We keep getting asked by firms that build small robot arms for labs and workshops for a strain wave gear reducer they can order from our catalogue and bolt straight into a joint. It goes between a servo motor and the next link, and its output has to carry that link without any extra bearing. Reckon on 3,000 a year, and a factory cost of about €250 each, or the arm builders will go elsewhere.

It should be 80:1, good for 22 Nm rated, 43 Nm at start and stop and 87 Nm for a moment, with up to 7,000 rpm going in. The output has to stand 6.79 kN sideways at rest, or 57.6 Nm of tilt. Play at the output must be under one arcminute. Keep it under 800 g and no more than 50 mm long from the motor end to the output face. It works indoors, any way up, and grease mustn't get out.

The customers' parts are already drawn. The motor has an 8 mm shaft with a 3 mm key, and its adapter has a 42 mm centring bore and six M4 screws on a 71 mm circle. The fixed link has a 63 mm bore that our body goes through, and takes six more M4 bolts on that same 71 mm circle. The driven link has a flat, closed face with a 10 mm centring spigot and six M5 bolts on a 27 mm circle. We're a small precision gear shop, so bear two things in mind: we have no hobs for very fine teeth, and our grinders only do round work.

**Design reasoning**

**What the joint asks**

The rated output of 22 Nm needs 22 / 80 = 0.28 Nm at the input before losses, and perhaps 0.4 Nm with them. The output turns at no more than 7,000 / 80 = 87.5 rpm. The hard cases are 87 Nm through a thin flexing part, 6.79 kN on the output bearing, and 57.6 Nm of tilt, which I take as 5.76 kN acting 10 mm beyond the rollers.

**Decisions**

1. **A cup as the flexing gear.** A hat shape, with its diaphragm turned outward, leaves the middle open. But with a 37.5 mm barrel and 5.5 mm of free diaphragm, its clamped ring starts at 48.5 mm. A row of M3 heads with 1 mm beside them adds 7.5 mm a side, which makes 63.5 mm before there is any housing. The link's bore is 63 mm. A cup closes inward and fits. The motor shaft fills the centre anyway, so the arm's cables pass outside.

2. **160 teeth in 162.** A two-lobed wave needs a difference of two teeth, and 160 / 2 = 80. The adapter's 42 mm bore limits the tooth circle: at module 0.24 the housing's roots lie on 39.44 mm and leave (42 − 39.44) / 2 = 1.28 mm of wall in the pilot. The teeth are 8.5 mm wide and use the pilot's 2 mm of height. Each lobe lifts the rim 0.24 mm at the balls. There the teeth overlap by 19.38 + 0.24 − 19.28 = 0.34 mm, and between the lobes they clear by 0.14 mm. Double-arc teeth give a full round root.

3. **Teeth cut directly in the housing.** A steel tooth ring in an aluminium body would be lighter, but the two would have to share that 1.28 mm wall or need another screwed joint. Ductile iron in one piece meets the mass limit and saves a part, a fit and screws, which serves the cost.

4. **A cup that is thick where torque needs it.** It is 26 mm long, of 42CrMo4 at 40 HRC, with a 0.25 mm barrel. The diaphragm tapers from 0.3 mm at the 26 mm boss to 0.18 mm at 31 mm diameter, which is its weakest ring in shear: 87,000 / (2π × 15.5² × 0.18) = 320 MPa, about half of this steel's yield in shear. The wave bends the diaphragm twice per input turn. I estimate 134 MPa alternating at the boss fillet, still to be tested.

5. **A ball bearing on the cam.** A plain oval rubbing in the 37 mm bore would slide at π × 0.037 × 7,000 / 60 = 13.6 m/s. A flexible ball bearing, 27.2 × 37 × 6.5 mm with 23 balls, rolls instead. It is bought complete, to our size.

6. **Hub and cam in one piece.** A floating coupling would forgive a badly centred motor, but adds pieces, length and play. The C45 cam is keyed straight to the shaft. The price is that motor misalignment goes into the mesh. How much of it the teeth and the flexible bearing can take must be worked out and given to the arm builders.

7. **One row of crossed rollers.** Two thin 40 × 52 × 7 mm ball bearings side by side would each see 57.6 / 0.007 = 8.2 kN, about twice their static rating. Spread far enough apart they take about 21 mm, against 13 mm for my ring pair, and the unit passes 50 mm. So 32 rollers, 4 mm in diameter, run on a 42 mm circle with alternating axes. At 6.79 kN the worst roller carries about 4 × 6,790 / (32 × cos 45°) = 1.2 kN. Over 3.08 mm of flank that is about 2,750 MPa. The tilting load is worse, at an estimated 3,200 MPa, against a usual static limit of 4,000.

8. **The output flange is the inner ring.** This saves a ring and its fit. The outer ring is split so that rollers can go in. All three rings are through-hardened 100Cr6.

9. **Friction first, then dowels, at the cup.** Six M5 screws at 10 Nm give about 10 kN each. At a friction coefficient of 0.12 on a 9.5 mm radius they hold 60 × 0.12 × 9.5 = 68 Nm. That covers 43 Nm but not 87, so two 3 mm spring dowels on an 8 mm radius take the rest, 19 / (2 × 0.008) = about 1.2 kN each, against 6.32 / 2 = 3.2 kN for such a pin in single shear. The screws stand in two groups at 55° steps to make room for them.

10. **Eight M3 × 20 screws hold the bearing to the housing.** The tilting load has a 19.75 mm arm to this joint: 5.76 kN × 19.75 mm = 114 Nm, or 2 × 114 / (8 × 0.027) = 1.05 kN on the worst screw. Preload at 2 Nm is about 3.3 kN. A 45 mm spigot takes the side load that friction can't.

11. **Grease closed in at four places.** A 38 × 46 × 4 mm nitrile lip seal runs on the output flange. O-rings seal the housing joint and the driven link's face, and a groove in the motor face takes a 53 × 2 mm ring for the adapter. The split between the two outer rings has no seal of its own and relies on its clamped faces. Nor is there a seal round the input shaft, so grease can reach the motor, which isn't said to have a seal of its own. The unit must get an input seal before release; the model still lacks one. The teeth and the wave generator fill the housing's mouth to its end, so the seal must sit beyond it, inside the customer's adapter. Still to be worked out are the room the adapter leaves there, how the seal is held, and a smooth track for its lip, as the set screws break up the hub. The keyway runs right through the hub and must be closed too. All this has to fit in 6 + 5 = 11 mm beyond the mouth: the 6 mm by which the hub already stands out, and the 50 − 45 = 5 mm of length left.

**How each piece is made**

- Housing: sand cast, turned, drilled and tapped. The internal teeth are broached straight through, as everything behind them is wider.
- Cup: forged, turned thick, drilled, then broached on the outside because we have no hob this fine. It is hardened, and the wall and diaphragm are ground thin last.
- Bearing rings and output flange: turned from tube or bar, drilled and, where threaded, tapped soft, then hardened and ground.
- Cam: turned. The oval is fine milled in one holding with the bore, since we can't grind ovals. The keyway is broached.
- Clamp plate: turned from C45 bar and drilled.
- Bought: flexible bearing, rollers, seals, screws and spring dowels. Flexible bearing, rollers and lip seal are ordered to size.

**Putting it together, and taking it apart**

1. Press the 1.5 mm clocking dowel through the front outer ring until it stands out 2.25 mm at both faces. Set this ring and the output flange in a stepped nest and feed in the rollers, each turned across the last.
2. Close the groove with the rear ring, fit four M3 × 12 screws, then press in the lip seal.
3. Put the clamp plate in the cup and set both on the output flange. Drive the two dowels before the cup screws, whose heads then overlap them, and tighten crosswise.
4. Bond the flexible bearing to the cam and start the set screws.
5. Lay the O-ring on the housing. Hold the cup's rim oval, slide it into the teeth and fit the eight long screws.
6. Push in the wave generator while turning it, then lay the output O-ring.

For service, two M3 threads in the cam take a puller, and 2.4 mm holes from the output face let a punch drive the cup's dowels out.

**Check against the brief**

- Ratio 80:1: met; the output reverses.
- Length 50 mm: met as drawn, 45 mm; the missing input seal must keep within the other 5. Mass 800 g: met by estimate, 700 g.
- Customers' interfaces: the sizes match, with an 8 mm bore and 3 mm keyway, a 42 mm pilot, a 10 mm output bore, six M4 threads and six M4 clearance holes on 71 mm, and six M5 threads on 27 mm. The body behind the 63 mm register is 60 mm. Customers must still be asked whether their adapter clears the hub and lets a key reach its set screws.
- 22, 43 and 87 Nm: static sums hold for the diaphragm and the cup's joint; cup fatigue to be tested. Whether the teeth jump at 87 Nm isn't shown, and must be worked out and tested.
- 6.79 kN and 57.6 Nm: roller pressure and screws hold by calculation; to be tested.
- 7,000 rpm, play under one arcminute: to be tested.
- Grease tightness any way up: not met at the input shaft; to be tested everywhere else.
- 3,000 a year: casting, forging and broaching suit it, but our hours for grinding and ball picking are still to be reckoned.
- €250: not costed; prices for the bought parts and blanks, and all our hours, must be added up before release. The one-piece housing and cam, the output flange as inner ring and the bought flexible bearing serve it.

Weak spots still open: the flexible bearing's life is the least certain rating, and must be worked out with its maker, then tested. Its ball grade must be picked for each measured cam and cup, which costs labour. At 87 Nm the cup joint relies on its dowels, so it must be tested at that torque, and the arm's drive must keep emergency stops from going above it.

design.py (build123d, millimetres) builds the pieces and their assembly, and ends with product, the parts list, where each made piece names the folder of its shop programs. Its other words: bodies: what moves as one, the first standing still; joins: how the copies of a body hold; joints: a tree, each at 0 in the pose drawn; flexible: thin and springy; couples: gears, screws, belts and cables; order: each copy with the way it comes from, and how far; show: about six seconds of the product at work; stands: false if it is held, hung or bolted down; mounted: what a wall, door or bench holds; hosted: borne by the machine named in part_of; bends: pressed aside as the other moves; part_of: the larger machine; yearly: how many are made in a year; spec: the ratings, loads, sizes and flows of such a product.

FILE: design.py
"""Housed cup-type strain wave reducer, size 17, 80:1.

Each piece is built about the gear's axis, Z. Z = 0 is the motor face of the flange and +Z is the input side.
"""

from math import cos, radians, sin, sqrt, tan

from build123d import *


# ---- Gearing
MODULE = 0.24
CUP_TEETH = 160
RING_TEETH = CUP_TEETH + 2
RATIO = CUP_TEETH / (RING_TEETH - CUP_TEETH)
WAVE = MODULE  # each lobe's lift at the balls; the cup opens as a cone, so its mouth lifts more
GAP_R, FLANK_ANGLE, FLANK_L = 0.175, 9, 0.11  # double-arc teeth: a full round root and a short straight flank
TIP_R, TIP_SWEEP = 0.3, 45  # the arc on which the teeth beside a lobe bear
CUP_ADDENDUM, CUP_DEDENDUM = 0.18, 0.25
RING_ADDENDUM, RING_DEDENDUM = 0.16, 0.28  # on a lobe the teeth stand 1.4 modules deep, without backlash
CUP_TIP_D = MODULE * CUP_TEETH + 2 * CUP_ADDENDUM
CUP_ROOT_D = MODULE * CUP_TEETH - 2 * CUP_DEDENDUM
RING_TIP_D = MODULE * RING_TEETH - 2 * RING_ADDENDUM
RING_ROOT_D = MODULE * RING_TEETH + 2 * RING_DEDENDUM
TEETH_W = 8.5

# ---- Threads, edges and fits
M3, M4, M5 = 3, 4, 5
PITCH = {M3: 0.5, M4: 0.7, M5: 0.8}
CLEAR_D = {M3: 3.4, M4: 4.5, M5: 5.3}  # ISO 273 medium, M5 fine
CAP_HEAD = {M3: (5.5, 2.5), M5: (8.5, 4)}  # ISO 4762: head diameter, key
DRILL_POINT = 140
LEAD_IN = 0.5
EDGE = 0.3
BREAK = 0.2
ROOT_R = 0.5
SLIP, GROUND_SLIP = 0.02, 0.005  # on the diameter, off the shaft
DOWEL_D, DOWEL_L, DOWEL_WALL, DOWEL_SLOT = 3, 12, 0.6, 0.3  # ISO 8752 spring dowel, 3.3 free, drawn as it sits in a drilled hole

# ---- Housing
FLANGE_D, FLANGE_T = 79, 8
BOLT_CIRCLE, BOLTS = 71, 6
PILOT_D, PILOT_H, PILOT_FILLET = 42, 2, 0.2  # h7, centres the motor adapter, which seats flat with an edge break of 0.2
GROOVE_ID, GROOVE_OD, GROOVE_DEPTH = 51.5, 57.5, 1.5  # for the motor adapter's 53 x 2 O-ring
REGISTER_D, REGISTER_L = 63, 4  # h7, centres the unit in the fixed link
BODY_D = 60
JOINT_Z = -19.5
SPIGOT_D, SPIGOT_L = 45, 4.5  # centres the output bearing and the cup in the teeth
THROAT_D, CAVITY_D, CAVITY_Z, CAVITY_L, CAVITY_FILLET = 42, 45, -8, 3, 1  # grease room round the cup
TEETH_Z = PILOT_H - TEETH_W
RING_CIRCLE, MOUNT_SCREWS, JOIN_SCREWS = 54, 8, 4
RING_CLOCK = 180 / MOUNT_SCREWS  # the outer rings' first mounting hole, from their own X axis
JOIN_START = 180 / JOIN_SCREWS
MOUNT_THREAD, MOUNT_DRILL = 8, 10
MOUNT_SCREW_L, JOIN_SCREW_L = 20, 12
CLOCK_DOWEL_D, CLOCK_DOWEL_WALL = 1.5, 0.3  # ISO 8752 spring dowel, 1.8 free at most; it carries no torque
CLOCK_D, CLOCK_DEPTH = 1.9, 3  # this dowel through the front ring clocks the housing and the rear ring with its free ends

# ---- Crossed roller output bearing
SPLIT_Z, REAR_Z = -27, -32.5
OUTPUT_Z = -37
ROLLERS, ROLLER_D, ROLLER_L, ROLLER_CIRCLE = 32, 4, 3.9, 42  # their size grade sets the preload
VEE = ROLLER_D / sqrt(2)  # from a roller's centre to the corner of its groove
LAND_GAP = 0.4  # from the roller circle to each ring's land
RELIEF_W = 0.5  # wheel run-out in the corner of each groove
STEP_D, STEP_L = 49, 2  # the front ring's ground pilot in the rear ring
CLOCK_CIRCLE = (STEP_D + BODY_D) / 2  # the clocking dowel stands in the middle of the rear ring's rim
ROLLER_Z = SPLIT_Z - STEP_L - RELIEF_W / 2
RACE_D, RACE_HALF = ROLLER_CIRCLE + 2 * VEE - RELIEF_W, VEE - LAND_GAP  # where the outer raceways end; half of a groove's mouth
OUTER_LAND_D, INNER_LAND_D = ROLLER_CIRCLE + 2 * LAND_GAP, ROLLER_CIRCLE - 2 * LAND_GAP
SOCKET_DEPTH = SPIGOT_L + 0.3  # takes the housing's spigot
CASE_CORD, CASE_GLAND_D, CASE_GLAND_DEPTH = 1, 47.6, 0.8  # O-ring 45 x 1
COLLAR_D, COLLAR_Z = 47.8, -36.5
SEAL_OD, SEAL_W = 46, 4
SEAL_PRESS, SEAL_GRIP = 0.2, 0.5  # the seal's oversize in its seat and its lip's undersize, on the diameter
SEAL_Z = COLLAR_Z + SEAL_W
OUTPUT_D, OUTPUT_W, OUTPUT_BORE = 38, 14.5, 10  # the bore is H7 and centres the driven link
SHOULDER_Z = -32.3
INNER_Z = OUTPUT_Z + OUTPUT_W
RECESS_D, RECESS_DEPTH = 27, 1.5
SEAT_Z = INNER_Z - RECESS_DEPTH
LOAD_CIRCLE, LOAD_HOLES, LOAD_THREAD, LOAD_DRILL = 27, 6, 10, 11.5
LOAD_START = 180 / LOAD_HOLES  # the load holes stand between the cup screws
FACE_RING_ID, FACE_CORD = 34.5, 0.8  # O-ring against the driven link
FACE_GROOVE_ID, FACE_GROOVE_OD, FACE_GROOVE_DEPTH = 34.7, 36.7, 0.6

# ---- Flexspline and its clamp
CUP_BORE, CUP_WALL = 37, 0.25
DIAPHRAGM_ROOT_T, DIAPHRAGM_T, TAPER_END_D = 0.3, 0.18, 31  # thick at the boss for the torque, thin further out for the wave
KNEE_R, BOSS_FILLET, BAND_TAPER = 0.8, 0.8, 2.5
BOSS_D, BOSS_T = 26, 2.5
BARREL_D, FLOOR_Z = CUP_BORE + 2 * CUP_WALL, SEAT_Z + BOSS_T
CUP_CIRCLE, CUP_STEP, CUP_SCREW_L = 19, 55, 16  # two groups of three screws leave room for a dowel at each side
CUP_ANGLES = [side + k * CUP_STEP for side in (0, 180) for k in (-1, 0, 1)]
DOWEL_CIRCLE, DOWELS, DOWEL_START, PUNCH_D = 16, 2, 90, 2.4  # they are driven out from the output face
PLATE_D, PLATE_T, PLATE_BORE, PLATE_SPIGOT_L, PLATE_ROUND = 28, 2.5, 7, 6, 1
PLATE_Z = FLOOR_Z + PLATE_T
DOWEL_Z = PLATE_Z - LEAD_IN - DOWEL_L

# ---- Wave generator
HUB_D, HUB_Z = 14, 8
DISC_D, DISC_Z = 30, 3.5
SHAFT_D, KEY_W, KEY_ACROSS = 8, 3, 9.4  # H7 bore, keyway to DIN 6885
KEY_ANGLE = -6
PULLER_CIRCLE, PULLER_ANGLE = 19, 60  # from the keyway
PULLER_SINK_D, SET_SINK_D, SINK_ANGLE = 3.8, 3.6, 118
SET_ANGLES, SET_Z, SET_L, SET_KEY = (200, 290), 5.8, 3, 1.5  # from the keyway; ISO 4026 M3 x 3, backed off until the motor's shaft is in
BEARING_BORE, BEARING_W, RACE_T = 27.2, 6.5, 0.8
CAM_Z = PILOT_H - BEARING_W
CAM_MAJOR, CAM_MINOR = BEARING_BORE / 2 + WAVE, BEARING_BORE / 2 - WAVE - SLIP  # full lobes; the glue's room lies between them
BALLS, BALL_D = 23, 3.7  # the bearing's ball grade is picked for the measured cam and cup, and sets the teeth's preload
TRACK_R = 0.51 * BALL_D  # the close grooves of a long-life bearing
BALL_CIRCLE, BALL_Z = (BEARING_BORE + CUP_BORE) / 2, PILOT_H - BEARING_W / 2
CAGE_ID, CAGE_OD, CAGE_W = 31, 34, 6
POCKET_D = BALL_D + WAVE  # each ball runs ahead and falls back by half of WAVE

AXIS_H = FLANGE_D / 2
UP = (Align.CENTER, Align.CENTER, Align.MIN)
DOWN = (Align.CENTER, Align.CENTER, Align.MAX)


def polar(radius, angle):
    return radius * cos(radians(angle)), radius * sin(radians(angle))


def rims(part, *circles):
    """The round edges about the axis, each given as (diameter, z)."""
    rounds = [e for e in part.edges().filter_by(GeomType.CIRCLE) if e.is_closed]
    return [e for d, z in circles for e in rounds if abs(2 * e.radius - d) < 1e-4 and (e.arc_center - Vector(0, 0, z)).length < 1e-4]


def half_section(*corners):
    """The sketch of a turned piece, from corners given as (diameter, z)."""
    with BuildSketch(Plane.XZ) as section:
        with BuildLine():
            Polyline(*[(d / 2, z) for d, z in corners], close=True)
        make_face()
    return section.sketch


def ring_of(circle, count, z, start=0):
    return [Rot(0, 0, start + 360 * k / count) * Pos(circle / 2, 0, z) for k in range(count)]


def cup_screw_places(z):
    return [Rot(0, 0, angle) * Pos(CUP_CIRCLE / 2, 0, z) for angle in CUP_ANGLES]


def gap_profile():
    """The gap between two teeth, of cup and housing alike: its root at the origin, open toward +X."""
    with BuildLine() as profile:
        root = CenterArc((GAP_R, 0), GAP_R, 90 + FLANK_ANGLE, 180 - 2 * FLANK_ANGLE)
        flank = PolarLine(root @ 0, FLANK_L, FLANK_ANGLE)
        tip = JernArc(flank @ 1, flank % 1, TIP_R, TIP_SWEEP)
        mirror([flank, tip], Plane.XZ)
    return profile.wire()


def tooth_gap():
    profile = gap_profile()
    with BuildPart() as gap:
        with BuildSketch():
            with BuildLine():
                add(profile)
                Line(profile @ 0, profile @ 1)
            make_face()
        extrude(amount=TEETH_W, both=True)
    return gap.part


def point_length(d):
    return d / 2 / tan(radians(DRILL_POINT / 2))


def blind_thread(d, thread, drill):
    """A countersunk tapped hole from z = 0 toward +Z, with the drill's point."""
    core = d - PITCH[d]
    with BuildPart() as hole:
        revolve(half_section((0, 0), (d + 2 * BREAK, 0), (d, BREAK), (d, thread), (core, thread), (core, drill),
                             (0, drill + point_length(core))), Axis.Z)
    return hole.part


def make_housing():
    """Mounting flange, case and circular spline in one piece."""
    mount_hole, gap = blind_thread(M3, MOUNT_THREAD, MOUNT_DRILL), tooth_gap()
    register_z, spigot_z, spigot_d = -FLANGE_T - REGISTER_L, JOINT_Z - SPIGOT_L, SPIGOT_D - SLIP
    with BuildPart() as housing:
        revolve(half_section(
            (RING_TIP_D, PILOT_H), (PILOT_D, PILOT_H), (PILOT_D, 0), (FLANGE_D, 0), (FLANGE_D, -FLANGE_T),
            (REGISTER_D, -FLANGE_T), (REGISTER_D, register_z), (BODY_D, register_z), (BODY_D, JOINT_Z),
            (spigot_d, JOINT_Z), (spigot_d, spigot_z), (THROAT_D, spigot_z), (THROAT_D, JOINT_Z),
            (CAVITY_D, CAVITY_Z - CAVITY_L), (CAVITY_D, CAVITY_Z), (RING_TIP_D, TEETH_Z)), Axis.Z)
        chamfer(rims(housing, (FLANGE_D, 0), (FLANGE_D, -FLANGE_T), (REGISTER_D, register_z)), LEAD_IN)
        chamfer(rims(housing, (PILOT_D, PILOT_H), (RING_TIP_D, PILOT_H), (BODY_D, JOINT_Z), (spigot_d, spigot_z), (THROAT_D, spigot_z)), EDGE)
        fillet(rims(housing, (PILOT_D, 0)), PILOT_FILLET)
        fillet(rims(housing, (CAVITY_D, CAVITY_Z)), CAVITY_FILLET)
        with BuildSketch():
            Circle(GROOVE_OD / 2)
            Circle(GROOVE_ID / 2, mode=Mode.SUBTRACT)
        extrude(amount=-GROOVE_DEPTH, mode=Mode.SUBTRACT)
        chamfer(rims(housing, (GROOVE_OD, 0), (GROOVE_ID, 0)), BREAK)
        with PolarLocations(BOLT_CIRCLE / 2, BOLTS):
            CounterSinkHole(CLEAR_D[M4] / 2, CLEAR_D[M4] / 2 + LEAD_IN, FLANGE_T, 90)
        with PolarLocations(BOLT_CIRCLE / 2, BOLTS, 180 / BOLTS):
            CounterSinkHole(M4 / 2, M4 / 2 + EDGE, FLANGE_T, 90)
        with Locations((0, 0, JOINT_Z)), PolarLocations(RING_CIRCLE / 2, MOUNT_SCREWS):
            add(mount_hole, mode=Mode.SUBTRACT)
        with Locations(Rot(0, 0, RING_CLOCK) * Location((CLOCK_CIRCLE / 2, 0, JOINT_Z), (180, 0, 0))):
            CounterSinkHole(CLOCK_D / 2, CLOCK_D / 2 + EDGE, CLOCK_DEPTH, 90)
        with Locations((0, 0, BALL_Z)), PolarLocations(RING_ROOT_D / 2, RING_TEETH, KEY_ANGLE):
            add(gap, rotation=(0, 0, 180), mode=Mode.SUBTRACT)
    return housing.part


def make_flexspline():
    """The toothed cup, a spring that is drawn free and round.

    Fitted, its rim lies on the oval outer ring: out by WAVE and in full mesh at the lobes, in by WAVE and clear of the housing between them.
    """
    gap, back_z = tooth_gap(), FLOOR_Z - DIAPHRAGM_T
    with BuildPart() as cup:
        revolve(half_section(
            (OUTPUT_BORE, SEAT_Z), (BOSS_D, SEAT_Z), (BOSS_D, FLOOR_Z - DIAPHRAGM_ROOT_T), (TAPER_END_D, back_z), (BARREL_D, back_z),
            (BARREL_D, TEETH_Z - BAND_TAPER), (CUP_TIP_D, TEETH_Z), (CUP_TIP_D, PILOT_H), (CUP_BORE, PILOT_H),
            (CUP_BORE, FLOOR_Z), (OUTPUT_BORE, FLOOR_Z)), Axis.Z)
        fillet(rims(cup, (CUP_BORE, FLOOR_Z)), KNEE_R)
        fillet(rims(cup, (BARREL_D, back_z)), KNEE_R + CUP_WALL)
        fillet(rims(cup, (BOSS_D, FLOOR_Z - DIAPHRAGM_ROOT_T)), BOSS_FILLET)
        chamfer(rims(cup, (CUP_BORE, PILOT_H)), BREAK)
        chamfer(rims(cup, (CUP_TIP_D, PILOT_H), (OUTPUT_BORE, FLOOR_Z)), EDGE)
        with Locations(*cup_screw_places(FLOOR_Z)):
            Hole(CLEAR_D[M5] / 2, BOSS_T)
        with Locations((0, 0, FLOOR_Z)), PolarLocations(DOWEL_CIRCLE / 2, DOWELS, DOWEL_START):
            CounterSinkHole(DOWEL_D / 2, DOWEL_D / 2 + EDGE, BOSS_T, 90)
        with Locations((0, 0, BALL_Z)), PolarLocations(CUP_ROOT_D / 2, CUP_TEETH, 180 / CUP_TEETH):
            add(gap, mode=Mode.SUBTRACT)
    return cup.part


def make_clamp_plate():
    """Spreads the screws' load over the cup's boss; its spigot alone centres the cup on the output flange."""
    spigot_d, tip_z = OUTPUT_BORE - SLIP, FLOOR_Z - PLATE_SPIGOT_L
    with BuildPart() as plate:
        revolve(half_section((PLATE_BORE, tip_z), (spigot_d, tip_z), (spigot_d, FLOOR_Z), (PLATE_D, FLOOR_Z),
                             (PLATE_D, PLATE_Z), (PLATE_BORE, PLATE_Z)), Axis.Z)
        fillet(rims(plate, (PLATE_D, FLOOR_Z)), PLATE_ROUND)
        chamfer(rims(plate, (spigot_d, tip_z)), LEAD_IN)
        chamfer(rims(plate, (PLATE_D, PLATE_Z)), BREAK)
        with Locations(*cup_screw_places(PLATE_Z)):
            Hole(CLEAR_D[M5] / 2, PLATE_T)
        with Locations((0, 0, PLATE_Z)), PolarLocations(DOWEL_CIRCLE / 2, DOWELS, DOWEL_START):
            CounterSinkHole(DOWEL_D / 2, DOWEL_D / 2 + EDGE, PLATE_T, 90)
    return plate.part


def make_output_flange():
    """Inner ring of the crossed roller bearing: the cup is screwed to one face, the driven link to the other."""
    load_hole = blind_thread(M5, LOAD_THREAD, LOAD_DRILL)
    corner_d = ROLLER_CIRCLE - 2 * VEE
    with BuildPart() as flange:
        revolve(half_section(
            (OUTPUT_BORE, OUTPUT_Z), (OUTPUT_D, OUTPUT_Z), (OUTPUT_D, SHOULDER_Z), (INNER_LAND_D, SHOULDER_Z),
            (INNER_LAND_D, INNER_Z), (RECESS_D, INNER_Z), (RECESS_D, SEAT_Z), (OUTPUT_BORE, SEAT_Z)), Axis.Z)
        revolve(half_section(
            (INNER_LAND_D, ROLLER_Z - RACE_HALF), (INNER_LAND_D, ROLLER_Z + RACE_HALF),
            (corner_d + RELIEF_W, ROLLER_Z + RELIEF_W / 2), (corner_d, ROLLER_Z + RELIEF_W / 2),
            (corner_d, ROLLER_Z - RELIEF_W / 2), (corner_d + RELIEF_W, ROLLER_Z - RELIEF_W / 2)), Axis.Z, mode=Mode.SUBTRACT)
        chamfer(rims(flange, (OUTPUT_D, OUTPUT_Z), (INNER_LAND_D, INNER_Z), (RECESS_D, INNER_Z),
                     (OUTPUT_BORE, OUTPUT_Z), (OUTPUT_BORE, SEAT_Z)), EDGE)
        chamfer(rims(flange, (INNER_LAND_D, SHOULDER_Z)), BREAK)
        fillet(rims(flange, (OUTPUT_D, SHOULDER_Z), (RECESS_D, SEAT_Z)), ROOT_R)
        with BuildSketch(Plane.XY.offset(OUTPUT_Z)):
            Circle(FACE_GROOVE_OD / 2)
            Circle(FACE_GROOVE_ID / 2, mode=Mode.SUBTRACT)
        extrude(amount=FACE_GROOVE_DEPTH, mode=Mode.SUBTRACT)
        with Locations((0, 0, OUTPUT_Z)), PolarLocations(LOAD_CIRCLE / 2, LOAD_HOLES, LOAD_START):
            add(load_hole, mode=Mode.SUBTRACT)
        with Locations(*cup_screw_places(OUTPUT_Z)), Locations(Rot(180, 0, 0)):
            CounterSinkHole(M5 / 2, M5 / 2 + BREAK, OUTPUT_W, 90)
        with Locations((0, 0, SEAT_Z)), PolarLocations(DOWEL_CIRCLE / 2, DOWELS, DOWEL_START):
            CounterSinkHole(DOWEL_D / 2, DOWEL_D / 2 + EDGE, SEAT_Z - DOWEL_Z, 90)
            Hole(PUNCH_D / 2, OUTPUT_W)
    return flange.part


def make_front_ring():
    """The half of the outer ring that sits on the housing's spigot and holds its O-ring; its own pilot centres the rear ring."""
    gland_z, socket_z = JOINT_Z - CASE_GLAND_DEPTH, JOINT_Z - SOCKET_DEPTH
    step_d, step_z = STEP_D - GROUND_SLIP, SPLIT_Z - STEP_L
    with BuildPart() as ring:
        revolve(half_section(
            (RACE_D, step_z), (step_d, step_z), (step_d, SPLIT_Z), (BODY_D, SPLIT_Z), (BODY_D, JOINT_Z), (CASE_GLAND_D, JOINT_Z),
            (CASE_GLAND_D, gland_z), (SPIGOT_D, gland_z), (SPIGOT_D, socket_z), (OUTER_LAND_D, socket_z),
            (OUTER_LAND_D, ROLLER_Z + RACE_HALF)), Axis.Z)
        chamfer(rims(ring, (step_d, step_z), (BODY_D, SPLIT_Z), (BODY_D, JOINT_Z), (SPIGOT_D, gland_z)), EDGE)
        fillet(rims(ring, (step_d, SPLIT_Z)), EDGE)
        with Locations((0, 0, JOINT_Z)):
            with PolarLocations(RING_CIRCLE / 2, MOUNT_SCREWS, RING_CLOCK):
                Hole(CLEAR_D[M3] / 2)
            with PolarLocations(RING_CIRCLE / 2, JOIN_SCREWS, JOIN_START):
                Hole(M3 / 2)
            with Locations((CLOCK_CIRCLE / 2, 0)):
                CounterSinkHole(CLOCK_DOWEL_D / 2, CLOCK_DOWEL_D / 2 + EDGE, JOINT_Z - SPLIT_Z, 90)
    return ring.part


def make_rear_ring():
    """The half of the outer ring that closes the roller groove; its collar holds the lip seal."""
    socket_z = ROLLER_Z - RELIEF_W / 2
    with BuildPart() as ring:
        revolve(half_section(
            (SEAL_OD, COLLAR_Z), (COLLAR_D, COLLAR_Z), (COLLAR_D, REAR_Z), (BODY_D, REAR_Z), (BODY_D, SPLIT_Z),
            (STEP_D, SPLIT_Z), (STEP_D, socket_z), (RACE_D, socket_z),
            (OUTER_LAND_D, ROLLER_Z - RACE_HALF), (OUTER_LAND_D, SEAL_Z), (SEAL_OD, SEAL_Z)), Axis.Z)
        chamfer(rims(ring, (BODY_D, SPLIT_Z), (STEP_D, SPLIT_Z), (SEAL_OD, COLLAR_Z)), EDGE)
        chamfer(rims(ring, (BODY_D, REAR_Z), (COLLAR_D, COLLAR_Z)), BREAK)
        fillet(rims(ring, (SEAL_OD, SEAL_Z)), ROOT_R)
        fillet(rims(ring, (COLLAR_D, REAR_Z), (STEP_D, socket_z)), EDGE)
        with Locations((0, 0, SPLIT_Z)):
            with PolarLocations(RING_CIRCLE / 2, MOUNT_SCREWS, RING_CLOCK):
                Hole(CLEAR_D[M3] / 2)
            with PolarLocations(RING_CIRCLE / 2, JOIN_SCREWS, JOIN_START):
                Hole(CLEAR_D[M3] / 2)
            with Locations((CLOCK_CIRCLE / 2, 0)):
                CounterSinkHole(CLOCK_D / 2, CLOCK_D / 2 + EDGE, CLOCK_DEPTH, 90)
    return ring.part


def make_cam():
    """Hub, disc and oval in one piece. The keyway and the lobes lie along X."""
    with BuildPart() as cam:
        revolve(half_section((0, PILOT_H), (DISC_D, PILOT_H), (DISC_D, DISC_Z), (HUB_D, DISC_Z), (HUB_D, HUB_Z), (0, HUB_Z)), Axis.Z)
        with BuildSketch(Plane.XY.offset(CAM_Z)):
            Ellipse(CAM_MAJOR, CAM_MINOR)
        extrude(amount=BEARING_W)
        chamfer(cam.faces().sort_by(Axis.Z)[0].edges(), EDGE)
        Hole(SHAFT_D / 2)
        chamfer(rims(cam, (HUB_D, HUB_Z), (SHAFT_D, HUB_Z), (SHAFT_D, CAM_Z)), EDGE)
        chamfer(rims(cam, (DISC_D, DISC_Z)), BREAK)
        fillet(rims(cam, (HUB_D, DISC_Z)), EDGE)
        with BuildSketch(Plane.XY.offset(CAM_Z)):
            Rectangle(KEY_ACROSS - SHAFT_D / 2, KEY_W, align=(Align.MIN, Align.CENTER))
        extrude(amount=HUB_Z - CAM_Z, mode=Mode.SUBTRACT)
        with Locations((0, 0, DISC_Z)), PolarLocations(PULLER_CIRCLE / 2, 2, PULLER_ANGLE):
            CounterSinkHole(M3 / 2, PULLER_SINK_D / 2, DISC_Z - CAM_Z, SINK_ANGLE)
        with Locations(*[Rot(0, 0, angle) * Location((HUB_D / 2, 0, SET_Z), (0, 90, 0)) for angle in SET_ANGLES]):
            CounterSinkHole(M3 / 2, SET_SINK_D / 2, HUB_D / 2, SINK_ANGLE)
    return cam.part


def make_cage():
    """Window cage of the flexible bearing: each pocket is closed round its ball, so the cage can't walk out."""
    with BuildPart() as cage:
        with BuildSketch(Plane.XY.offset(BALL_Z)):
            Circle(CAGE_OD / 2)
            Circle(CAGE_ID / 2, mode=Mode.SUBTRACT)
        extrude(amount=CAGE_W / 2, both=True)
        with Locations(*ring_of(BALL_CIRCLE, BALLS, BALL_Z)):
            Cylinder(POCKET_D / 2, BALL_D, rotation=(0, 90, 0), mode=Mode.SUBTRACT)
    return cage.part


def make_wave_inner_ring():
    """Inner ring of the flexible bearing, oval as it is bonded to the cam."""
    land_d = BEARING_BORE + 2 * RACE_T
    with BuildPart() as ring:
        revolve(half_section((BEARING_BORE, CAM_Z), (land_d, CAM_Z), (land_d, PILOT_H), (BEARING_BORE, PILOT_H)), Axis.Z)
        chamfer(rims(ring, (BEARING_BORE, CAM_Z), (BEARING_BORE, PILOT_H)), EDGE)
        with Locations((0, 0, BALL_Z)):
            Torus((BALL_CIRCLE - BALL_D) / 2 + TRACK_R, TRACK_R, mode=Mode.SUBTRACT)
        scale(by=(1 + 2 * WAVE / BEARING_BORE, 1 - 2 * WAVE / BEARING_BORE, 1))
    return ring.part


def make_wave_outer_ring():
    """Outer ring of the flexible bearing. The balls hold it oval, and its lobes press the cup into the housing's teeth."""
    land_d = CUP_BORE - 2 * RACE_T
    with BuildPart() as ring:
        revolve(half_section((land_d, CAM_Z), (CUP_BORE, CAM_Z), (CUP_BORE, PILOT_H), (land_d, PILOT_H)), Axis.Z)
        chamfer(rims(ring, (CUP_BORE, CAM_Z), (CUP_BORE, PILOT_H)), EDGE)
        with Locations((0, 0, BALL_Z)):
            Torus((BALL_CIRCLE + BALL_D) / 2 - TRACK_R, TRACK_R, mode=Mode.SUBTRACT)
        scale(by=(1 + 2 * WAVE / CUP_BORE, 1 - 2 * WAVE / CUP_BORE, 1))
    return ring.part


def make_ball():
    with BuildPart() as ball:
        Sphere(BALL_D / 2)
    return ball.part


def make_roller():
    with BuildPart() as roller:
        Cylinder(ROLLER_D / 2, ROLLER_L)
        chamfer(roller.edges().filter_by(GeomType.CIRCLE), BREAK)
    return roller.part


def make_lip_seal():
    """Rotary shaft seal, its back on z = 0 and its sprung lip toward the grease."""
    case, lip_z, outer_d = 0.8, 0.75 * SEAL_W, SEAL_OD + SEAL_PRESS
    with BuildPart() as seal:
        revolve(half_section(
            (OUTPUT_D + case, 0), (outer_d, 0), (outer_d, SEAL_W), (SEAL_OD - 2 * case, SEAL_W), (SEAL_OD - 2 * case, case),
            (OUTPUT_D + 3 * case, case), (OUTPUT_D + 3 * case, SEAL_W - EDGE), (OUTPUT_D + case, SEAL_W - EDGE),
            (OUTPUT_D - SEAL_GRIP, lip_z), (OUTPUT_D + case, case)), Axis.Z)
        chamfer(rims(seal, (outer_d, SEAL_W)), LEAD_IN)
        with Locations((0, 0, lip_z)):
            Torus((OUTPUT_D + 3 * case) / 2, LEAD_IN)
    return seal.part


def make_o_ring(bore, cord):
    with BuildPart() as ring:
        Torus((bore + cord) / 2, cord / 2)
    return ring.part


def make_cap_screw(d, length):
    head_d, key = CAP_HEAD[d]
    with BuildPart() as screw:
        Cylinder(head_d / 2, d, align=UP)
        Cylinder(d / 2, length, align=DOWN)
        chamfer(rims(screw, (head_d, d), (d, -length)), d / 10)
        with BuildSketch(Plane.XY.offset(d)):
            RegularPolygon(key / 2, 6, major_radius=False)
        extrude(amount=-0.55 * d, mode=Mode.SUBTRACT)
    return screw.part


def make_set_screw():
    with BuildPart() as screw:
        Cylinder(M3 / 2, SET_L, align=DOWN)
        chamfer(rims(screw, (M3, -SET_L)), EDGE)
        with BuildSketch():
            RegularPolygon(SET_KEY / 2, 6, major_radius=False)
        extrude(amount=-0.4 * SET_L, mode=Mode.SUBTRACT)
    return screw.part


def make_dowel(d, wall):
    with BuildPart() as dowel:
        Cylinder(d / 2, DOWEL_L, align=UP)
        chamfer(dowel.edges().filter_by(GeomType.CIRCLE), d / 10)
        Hole(d / 2 - wall)
        Box(d, DOWEL_SLOT, DOWEL_L, align=(Align.MIN, Align.CENTER, Align.MIN), mode=Mode.SUBTRACT)
    return dowel.part


def lift(angle):
    """How far the cam pushes the rim outward at this angle from a lobe."""
    return WAVE * cos(radians(2 * angle))


def ball_place(k):
    angle = 360 * k / BALLS
    return Pos(*polar(BALL_CIRCLE / 2 + lift(angle), angle), BALL_Z)


if __name__ == "__main__":
    unit = Plane(origin=(0, 0, AXIS_H), x_dir=(0, 1, 0), z_dir=(1, 0, 0)).location
    wave = unit * Rot(0, 0, KEY_ANGLE)
    rings = unit * Rot(0, 0, RING_CLOCK)
    flip = Rot(180, 0, 0)
    ball, roller, set_screw = make_ball(), make_roller(), make_set_screw()
    dowel = make_dowel(DOWEL_D, DOWEL_WALL)
    clock_dowel = make_dowel(CLOCK_DOWEL_D, CLOCK_DOWEL_WALL)
    mount_screw = make_cap_screw(M3, MOUNT_SCREW_L)
    join_screw = make_cap_screw(M3, JOIN_SCREW_L)
    cup_screw = make_cap_screw(M5, CUP_SCREW_L)
    assembly = Compound(children=[
        unit * make_housing(),  # Housing-1
        rings * make_front_ring(),  # Front ring-1
        rings * make_rear_ring(),  # Rear ring-1
        wave * make_output_flange(),  # Output flange-1
        wave * make_flexspline(),  # Flexspline-1
        wave * make_clamp_plate(),  # Clamp plate-1
        wave * make_cam(),  # Cam-1
        wave * make_cage(),  # Cage-1
        wave * make_wave_inner_ring(),  # Wave bearing inner ring-1
        wave * make_wave_outer_ring(),  # Wave bearing outer ring-1
        *[wave * ball_place(k) * ball for k in range(BALLS)],  # Ball
        *[wave * Rot(0, 0, angle) * Location((SHAFT_D / 2 + BREAK + SET_L, 0, SET_Z), (0, 90, 0)) * set_screw for angle in SET_ANGLES],  # Set screw
        *[unit * at * Rot(0, 45 if k % 2 else -45, 0) * roller for k, at in enumerate(ring_of(ROLLER_CIRCLE, ROLLERS, ROLLER_Z))],  # Roller
        *[unit * at * flip * mount_screw for at in ring_of(RING_CIRCLE, MOUNT_SCREWS, REAR_Z)],  # Mounting screw
        *[rings * at * flip * join_screw for at in ring_of(RING_CIRCLE, JOIN_SCREWS, REAR_Z, JOIN_START)],  # Joining screw
        *[wave * at * cup_screw for at in cup_screw_places(PLATE_Z)],  # Cup screw
        *[wave * at * dowel for at in ring_of(DOWEL_CIRCLE, DOWELS, DOWEL_Z, DOWEL_START)],  # Dowel
        rings * Pos(CLOCK_CIRCLE / 2, 0, (JOINT_Z + SPLIT_Z - DOWEL_L) / 2) * clock_dowel,  # Clocking dowel-1
        unit * Pos(0, 0, COLLAR_Z) * make_lip_seal(),  # Lip seal-1
        unit * Pos(0, 0, JOINT_Z - CASE_GLAND_DEPTH / 2) * make_o_ring(SPIGOT_D, CASE_CORD),  # Housing O-ring-1
        unit * Pos(0, 0, OUTPUT_Z + FACE_GROOVE_DEPTH - FACE_CORD / 2) * make_o_ring(FACE_RING_ID, FACE_CORD),  # Output O-ring-1
    ])


def copies(name, count):
    return [f"{name}-{k + 1}" for k in range(count)]


CENTRE, TO_INPUT, TO_OUTPUT = [0, 0, AXIS_H], [1, 0, 0], [-1, 0, 0]
WAVE_BEARING = f"flexible thin-section ball bearing {BEARING_BORE} x {CUP_BORE} x {BEARING_W} with nylon cage"
WAVE_BEARING_PARTS = ["Wave bearing inner ring-1", "Wave bearing outer ring-1", "Cage-1", *copies("Ball", BALLS)]
TILT_ARM = 10  # from the rollers to the driven link's load

# The unit is passive: motor, key, brake, encoders, cables and stops belong to the robot. Teeth and bearings are greased at assembly.
product = {
    "name": "Strain wave gear reducer, size 17, 80:1",
    "yearly": 3000,
    "part_of": "robot arm joint with its servo motor",
    "stands": False,
    "mounted": ["Housing-1"],
    "pieces": {
        "Housing": {"folder": "housing", "material": "ductile iron", "finish": "blackened steel"},
        "Front ring": {"folder": "front_ring", "material": "bearing steel 100Cr6", "finish": "blackened steel"},
        "Rear ring": {"folder": "rear_ring", "material": "bearing steel 100Cr6", "finish": "blackened steel"},
        "Output flange": {"folder": "output_flange", "material": "bearing steel 100Cr6", "finish": "steel"},
        "Flexspline": {"folder": "flexspline", "material": "alloy steel 42CrMo4", "finish": "steel", "flexible": True},
        "Clamp plate": {"folder": "clamp_plate", "material": "steel C45", "finish": "steel"},
        "Cam": {"folder": "cam", "material": "steel C45", "finish": "steel"},
        "Wave bearing inner ring": {"bought": WAVE_BEARING, "material": "bearing steel 100Cr6", "finish": "steel", "grams": 3.4},
        "Wave bearing outer ring": {"bought": WAVE_BEARING, "material": "bearing steel 100Cr6", "finish": "steel", "grams": 4.4, "flexible": True},
        "Ball": {"bought": WAVE_BEARING, "material": "bearing steel 100Cr6", "finish": "chrome", "grams": 0.21},
        "Cage": {"bought": WAVE_BEARING, "material": "PA6", "finish": "#d9cdb0 plastic", "grams": 0.6},
        "Roller": {"bought": f"cylindrical bearing roller {ROLLER_D} x {ROLLER_L}", "material": "bearing steel 100Cr6", "finish": "steel", "grams": 0.38},
        # All screws take thread locker; the cap screws are class 12.9, M3 tightened to 2 N m and M5, on degreased faces, to 10 N m.
        "Set screw": {"bought": f"ISO4026 M3x{SET_L}", "finish": "blackened steel"},
        "Mounting screw": {"bought": f"ISO4762 M3x{MOUNT_SCREW_L}", "finish": "blackened steel"},
        "Joining screw": {"bought": f"ISO4762 M3x{JOIN_SCREW_L}", "finish": "blackened steel"},
        "Cup screw": {"bought": f"ISO4762 M5x{CUP_SCREW_L}", "finish": "blackened steel"},
        "Dowel": {"bought": f"slotted spring pin ISO 8752 {DOWEL_D}x{DOWEL_L}", "material": "spring steel", "finish": "blackened steel", "grams": 0.4},
        "Clocking dowel": {"bought": f"slotted spring pin ISO 8752 {CLOCK_DOWEL_D}x{DOWEL_L}", "material": "spring steel", "finish": "blackened steel", "grams": 0.1},
        "Lip seal": {"bought": f"rotary shaft seal {OUTPUT_D} x {SEAL_OD} x {SEAL_W} NBR", "material": "rubber NBR", "finish": "black rubber", "grams": 4},
        "Housing O-ring": {"bought": f"ORING {SPIGOT_D}x{CASE_CORD}", "material": "rubber NBR"},
        "Output O-ring": {"bought": f"ORING {FACE_RING_ID}x{FACE_CORD}", "material": "rubber NBR"},
    },
    # The outer ring's oval goes round with the cam, while its steel stays with the cup
    "bodies": {
        "housing": ["Housing-1"],
        "wave generator": ["Cam-1", *WAVE_BEARING_PARTS, *copies("Set screw", len(SET_ANGLES))],
        "output": ["Output flange-1", "Flexspline-1", "Clamp plate-1", "Output O-ring-1",
                   *copies("Cup screw", len(CUP_ANGLES)), *copies("Dowel", DOWELS)],
    },
    "joins": [
        ["Wave bearing inner ring-1", "Cam-1", "glue"],
        *[[dowel, "Output flange-1", "press"] for dowel in copies("Dowel", DOWELS)],
        ["Clocking dowel-1", "Front ring-1", "press"],
        ["Output O-ring-1", "Output flange-1", "press"],  # only stretched over its groove's inner wall until the driven link squeezes it
        ["Lip seal-1", "Rear ring-1", "press"],
    ],
    "joints": [
        # The motor's shaft carries the wave generator and sets its place along the axis.
        {"name": "input", "type": "hinge", "on": "housing", "moves": "wave generator", "at": CENTRE, "axis": TO_INPUT, "hosted": True},
        {"name": "output", "type": "hinge", "on": "housing", "moves": "output", "at": [ROLLER_Z, 0, AXIS_H], "axis": TO_INPUT},
    ],
    # The oval outer ring bears in the cup and carries the wave round it; the cup's teeth roll in the housing's and fall back two at each turn.
    "couples": [{"follows": "output", "drive": "input", "ratio": -1 / RATIO, "between": ["Flexspline-1", "Wave bearing outer ring-1"]}],
    # The free cup is drawn into what bends it: the outer ring's lobes, and the tips of the housing's teeth between the lobes
    "bends": [["Flexspline-1", "Wave bearing outer ring-1"], ["Flexspline-1", "Housing-1"]],
    "order": [
        {"group": "cup", "steps": [
            {"put": ["Flexspline-1"]},
            {"put": ["Clamp plate-1"], "from": TO_INPUT, "travel": 35},
        ]},
        # A stepped nest holds the front ring by its socket and the output flange by its bore until the groove is closed;
        # a feed tube lays the rollers in, each turned across the last.
        {"group": "output bearing and cup", "steps": [
            {"put": ["Front ring-1"]},
            {"put": ["Clocking dowel-1"], "from": TO_INPUT, "travel": 15},
            {"put": ["Output flange-1"], "from": TO_OUTPUT, "travel": 25},
            *[{"put": [roller], "from": [-1, *polar(1, 360 * k / ROLLERS)], "travel": 15} for k, roller in enumerate(copies("Roller", ROLLERS))],
            {"put": ["Rear ring-1"], "from": TO_OUTPUT, "travel": 20},
            {"put": copies("Joining screw", JOIN_SCREWS), "from": TO_OUTPUT, "travel": 20},
            {"put": ["Lip seal-1"], "from": TO_OUTPUT, "travel": 15},
            {"put": ["@cup"], "from": TO_INPUT, "travel": 15},
            {"put": copies("Dowel", DOWELS), "from": TO_INPUT, "travel": 40},
            *[{"put": [f"Cup screw-{k}"], "from": TO_INPUT, "travel": 40} for k in (2, 5, 1, 4, 3, 6)],  # crosswise
        ]},
        {"group": "wave generator", "steps": [
            {"put": WAVE_BEARING_PARTS},
            {"put": ["Cam-1"], "from": TO_INPUT, "travel": 15},
            *[{"put": [f"Set screw-{k + 1}"], "from": [0, *polar(1, KEY_ANGLE + angle)], "travel": 18} for k, angle in enumerate(SET_ANGLES)],
        ]},
        {"put": ["Housing-1"]},
        {"put": ["Housing O-ring-1"], "from": TO_OUTPUT, "travel": 10},
        # Two fingers through the housing's mouth hold the cup's rim oval while it enters the teeth.
        {"put": ["@output bearing and cup"], "from": TO_OUTPUT, "travel": 35},
        {"put": copies("Mounting screw", MOUNT_SCREWS), "from": TO_OUTPUT, "travel": 30},
        {"put": ["@wave generator"], "from": TO_INPUT, "travel": 20},
        {"put": ["Output O-ring-1"], "from": TO_OUTPUT, "travel": 10},
    ],
    "show": [
        {"move": {"input": 360}, "seconds": 2},
        {"move": {"input": 90 * RATIO}, "seconds": 4, "steady": True},
    ],
    "spec": {
        "size": [HUB_Z - OUTPUT_Z, FLANGE_D, FLANGE_D],
        "grams": 700,
        "mates": [["Housing-1", f"PCD {BOLT_CIRCLE}"], ["Output flange-1", f"PCD {LOAD_CIRCLE}"]],
        # 22 N m rated, 43 at start and stop, 87 momentary; the output bearing takes 6.79 kN static and 57.6 N m of tilt.
        "work": [{"drive": "input", "by": "motor", "out": "output", "travel": 360 / RATIO, "newtons": 22000, "rated": 400}],
        "loads": [{"joint": "output", "newton_metres": 87},
                  {"on": "Output flange-1", "newtons": 6790, "way": [0, 0, -1], "at": [ROLLER_Z, 0, AXIS_H]},
                  {"on": "Output flange-1", "newtons": 57600 / TILT_ARM, "way": [0, 0, -1], "at": [ROLLER_Z - TILT_ARM, 0, AXIS_H]}],
    },
}
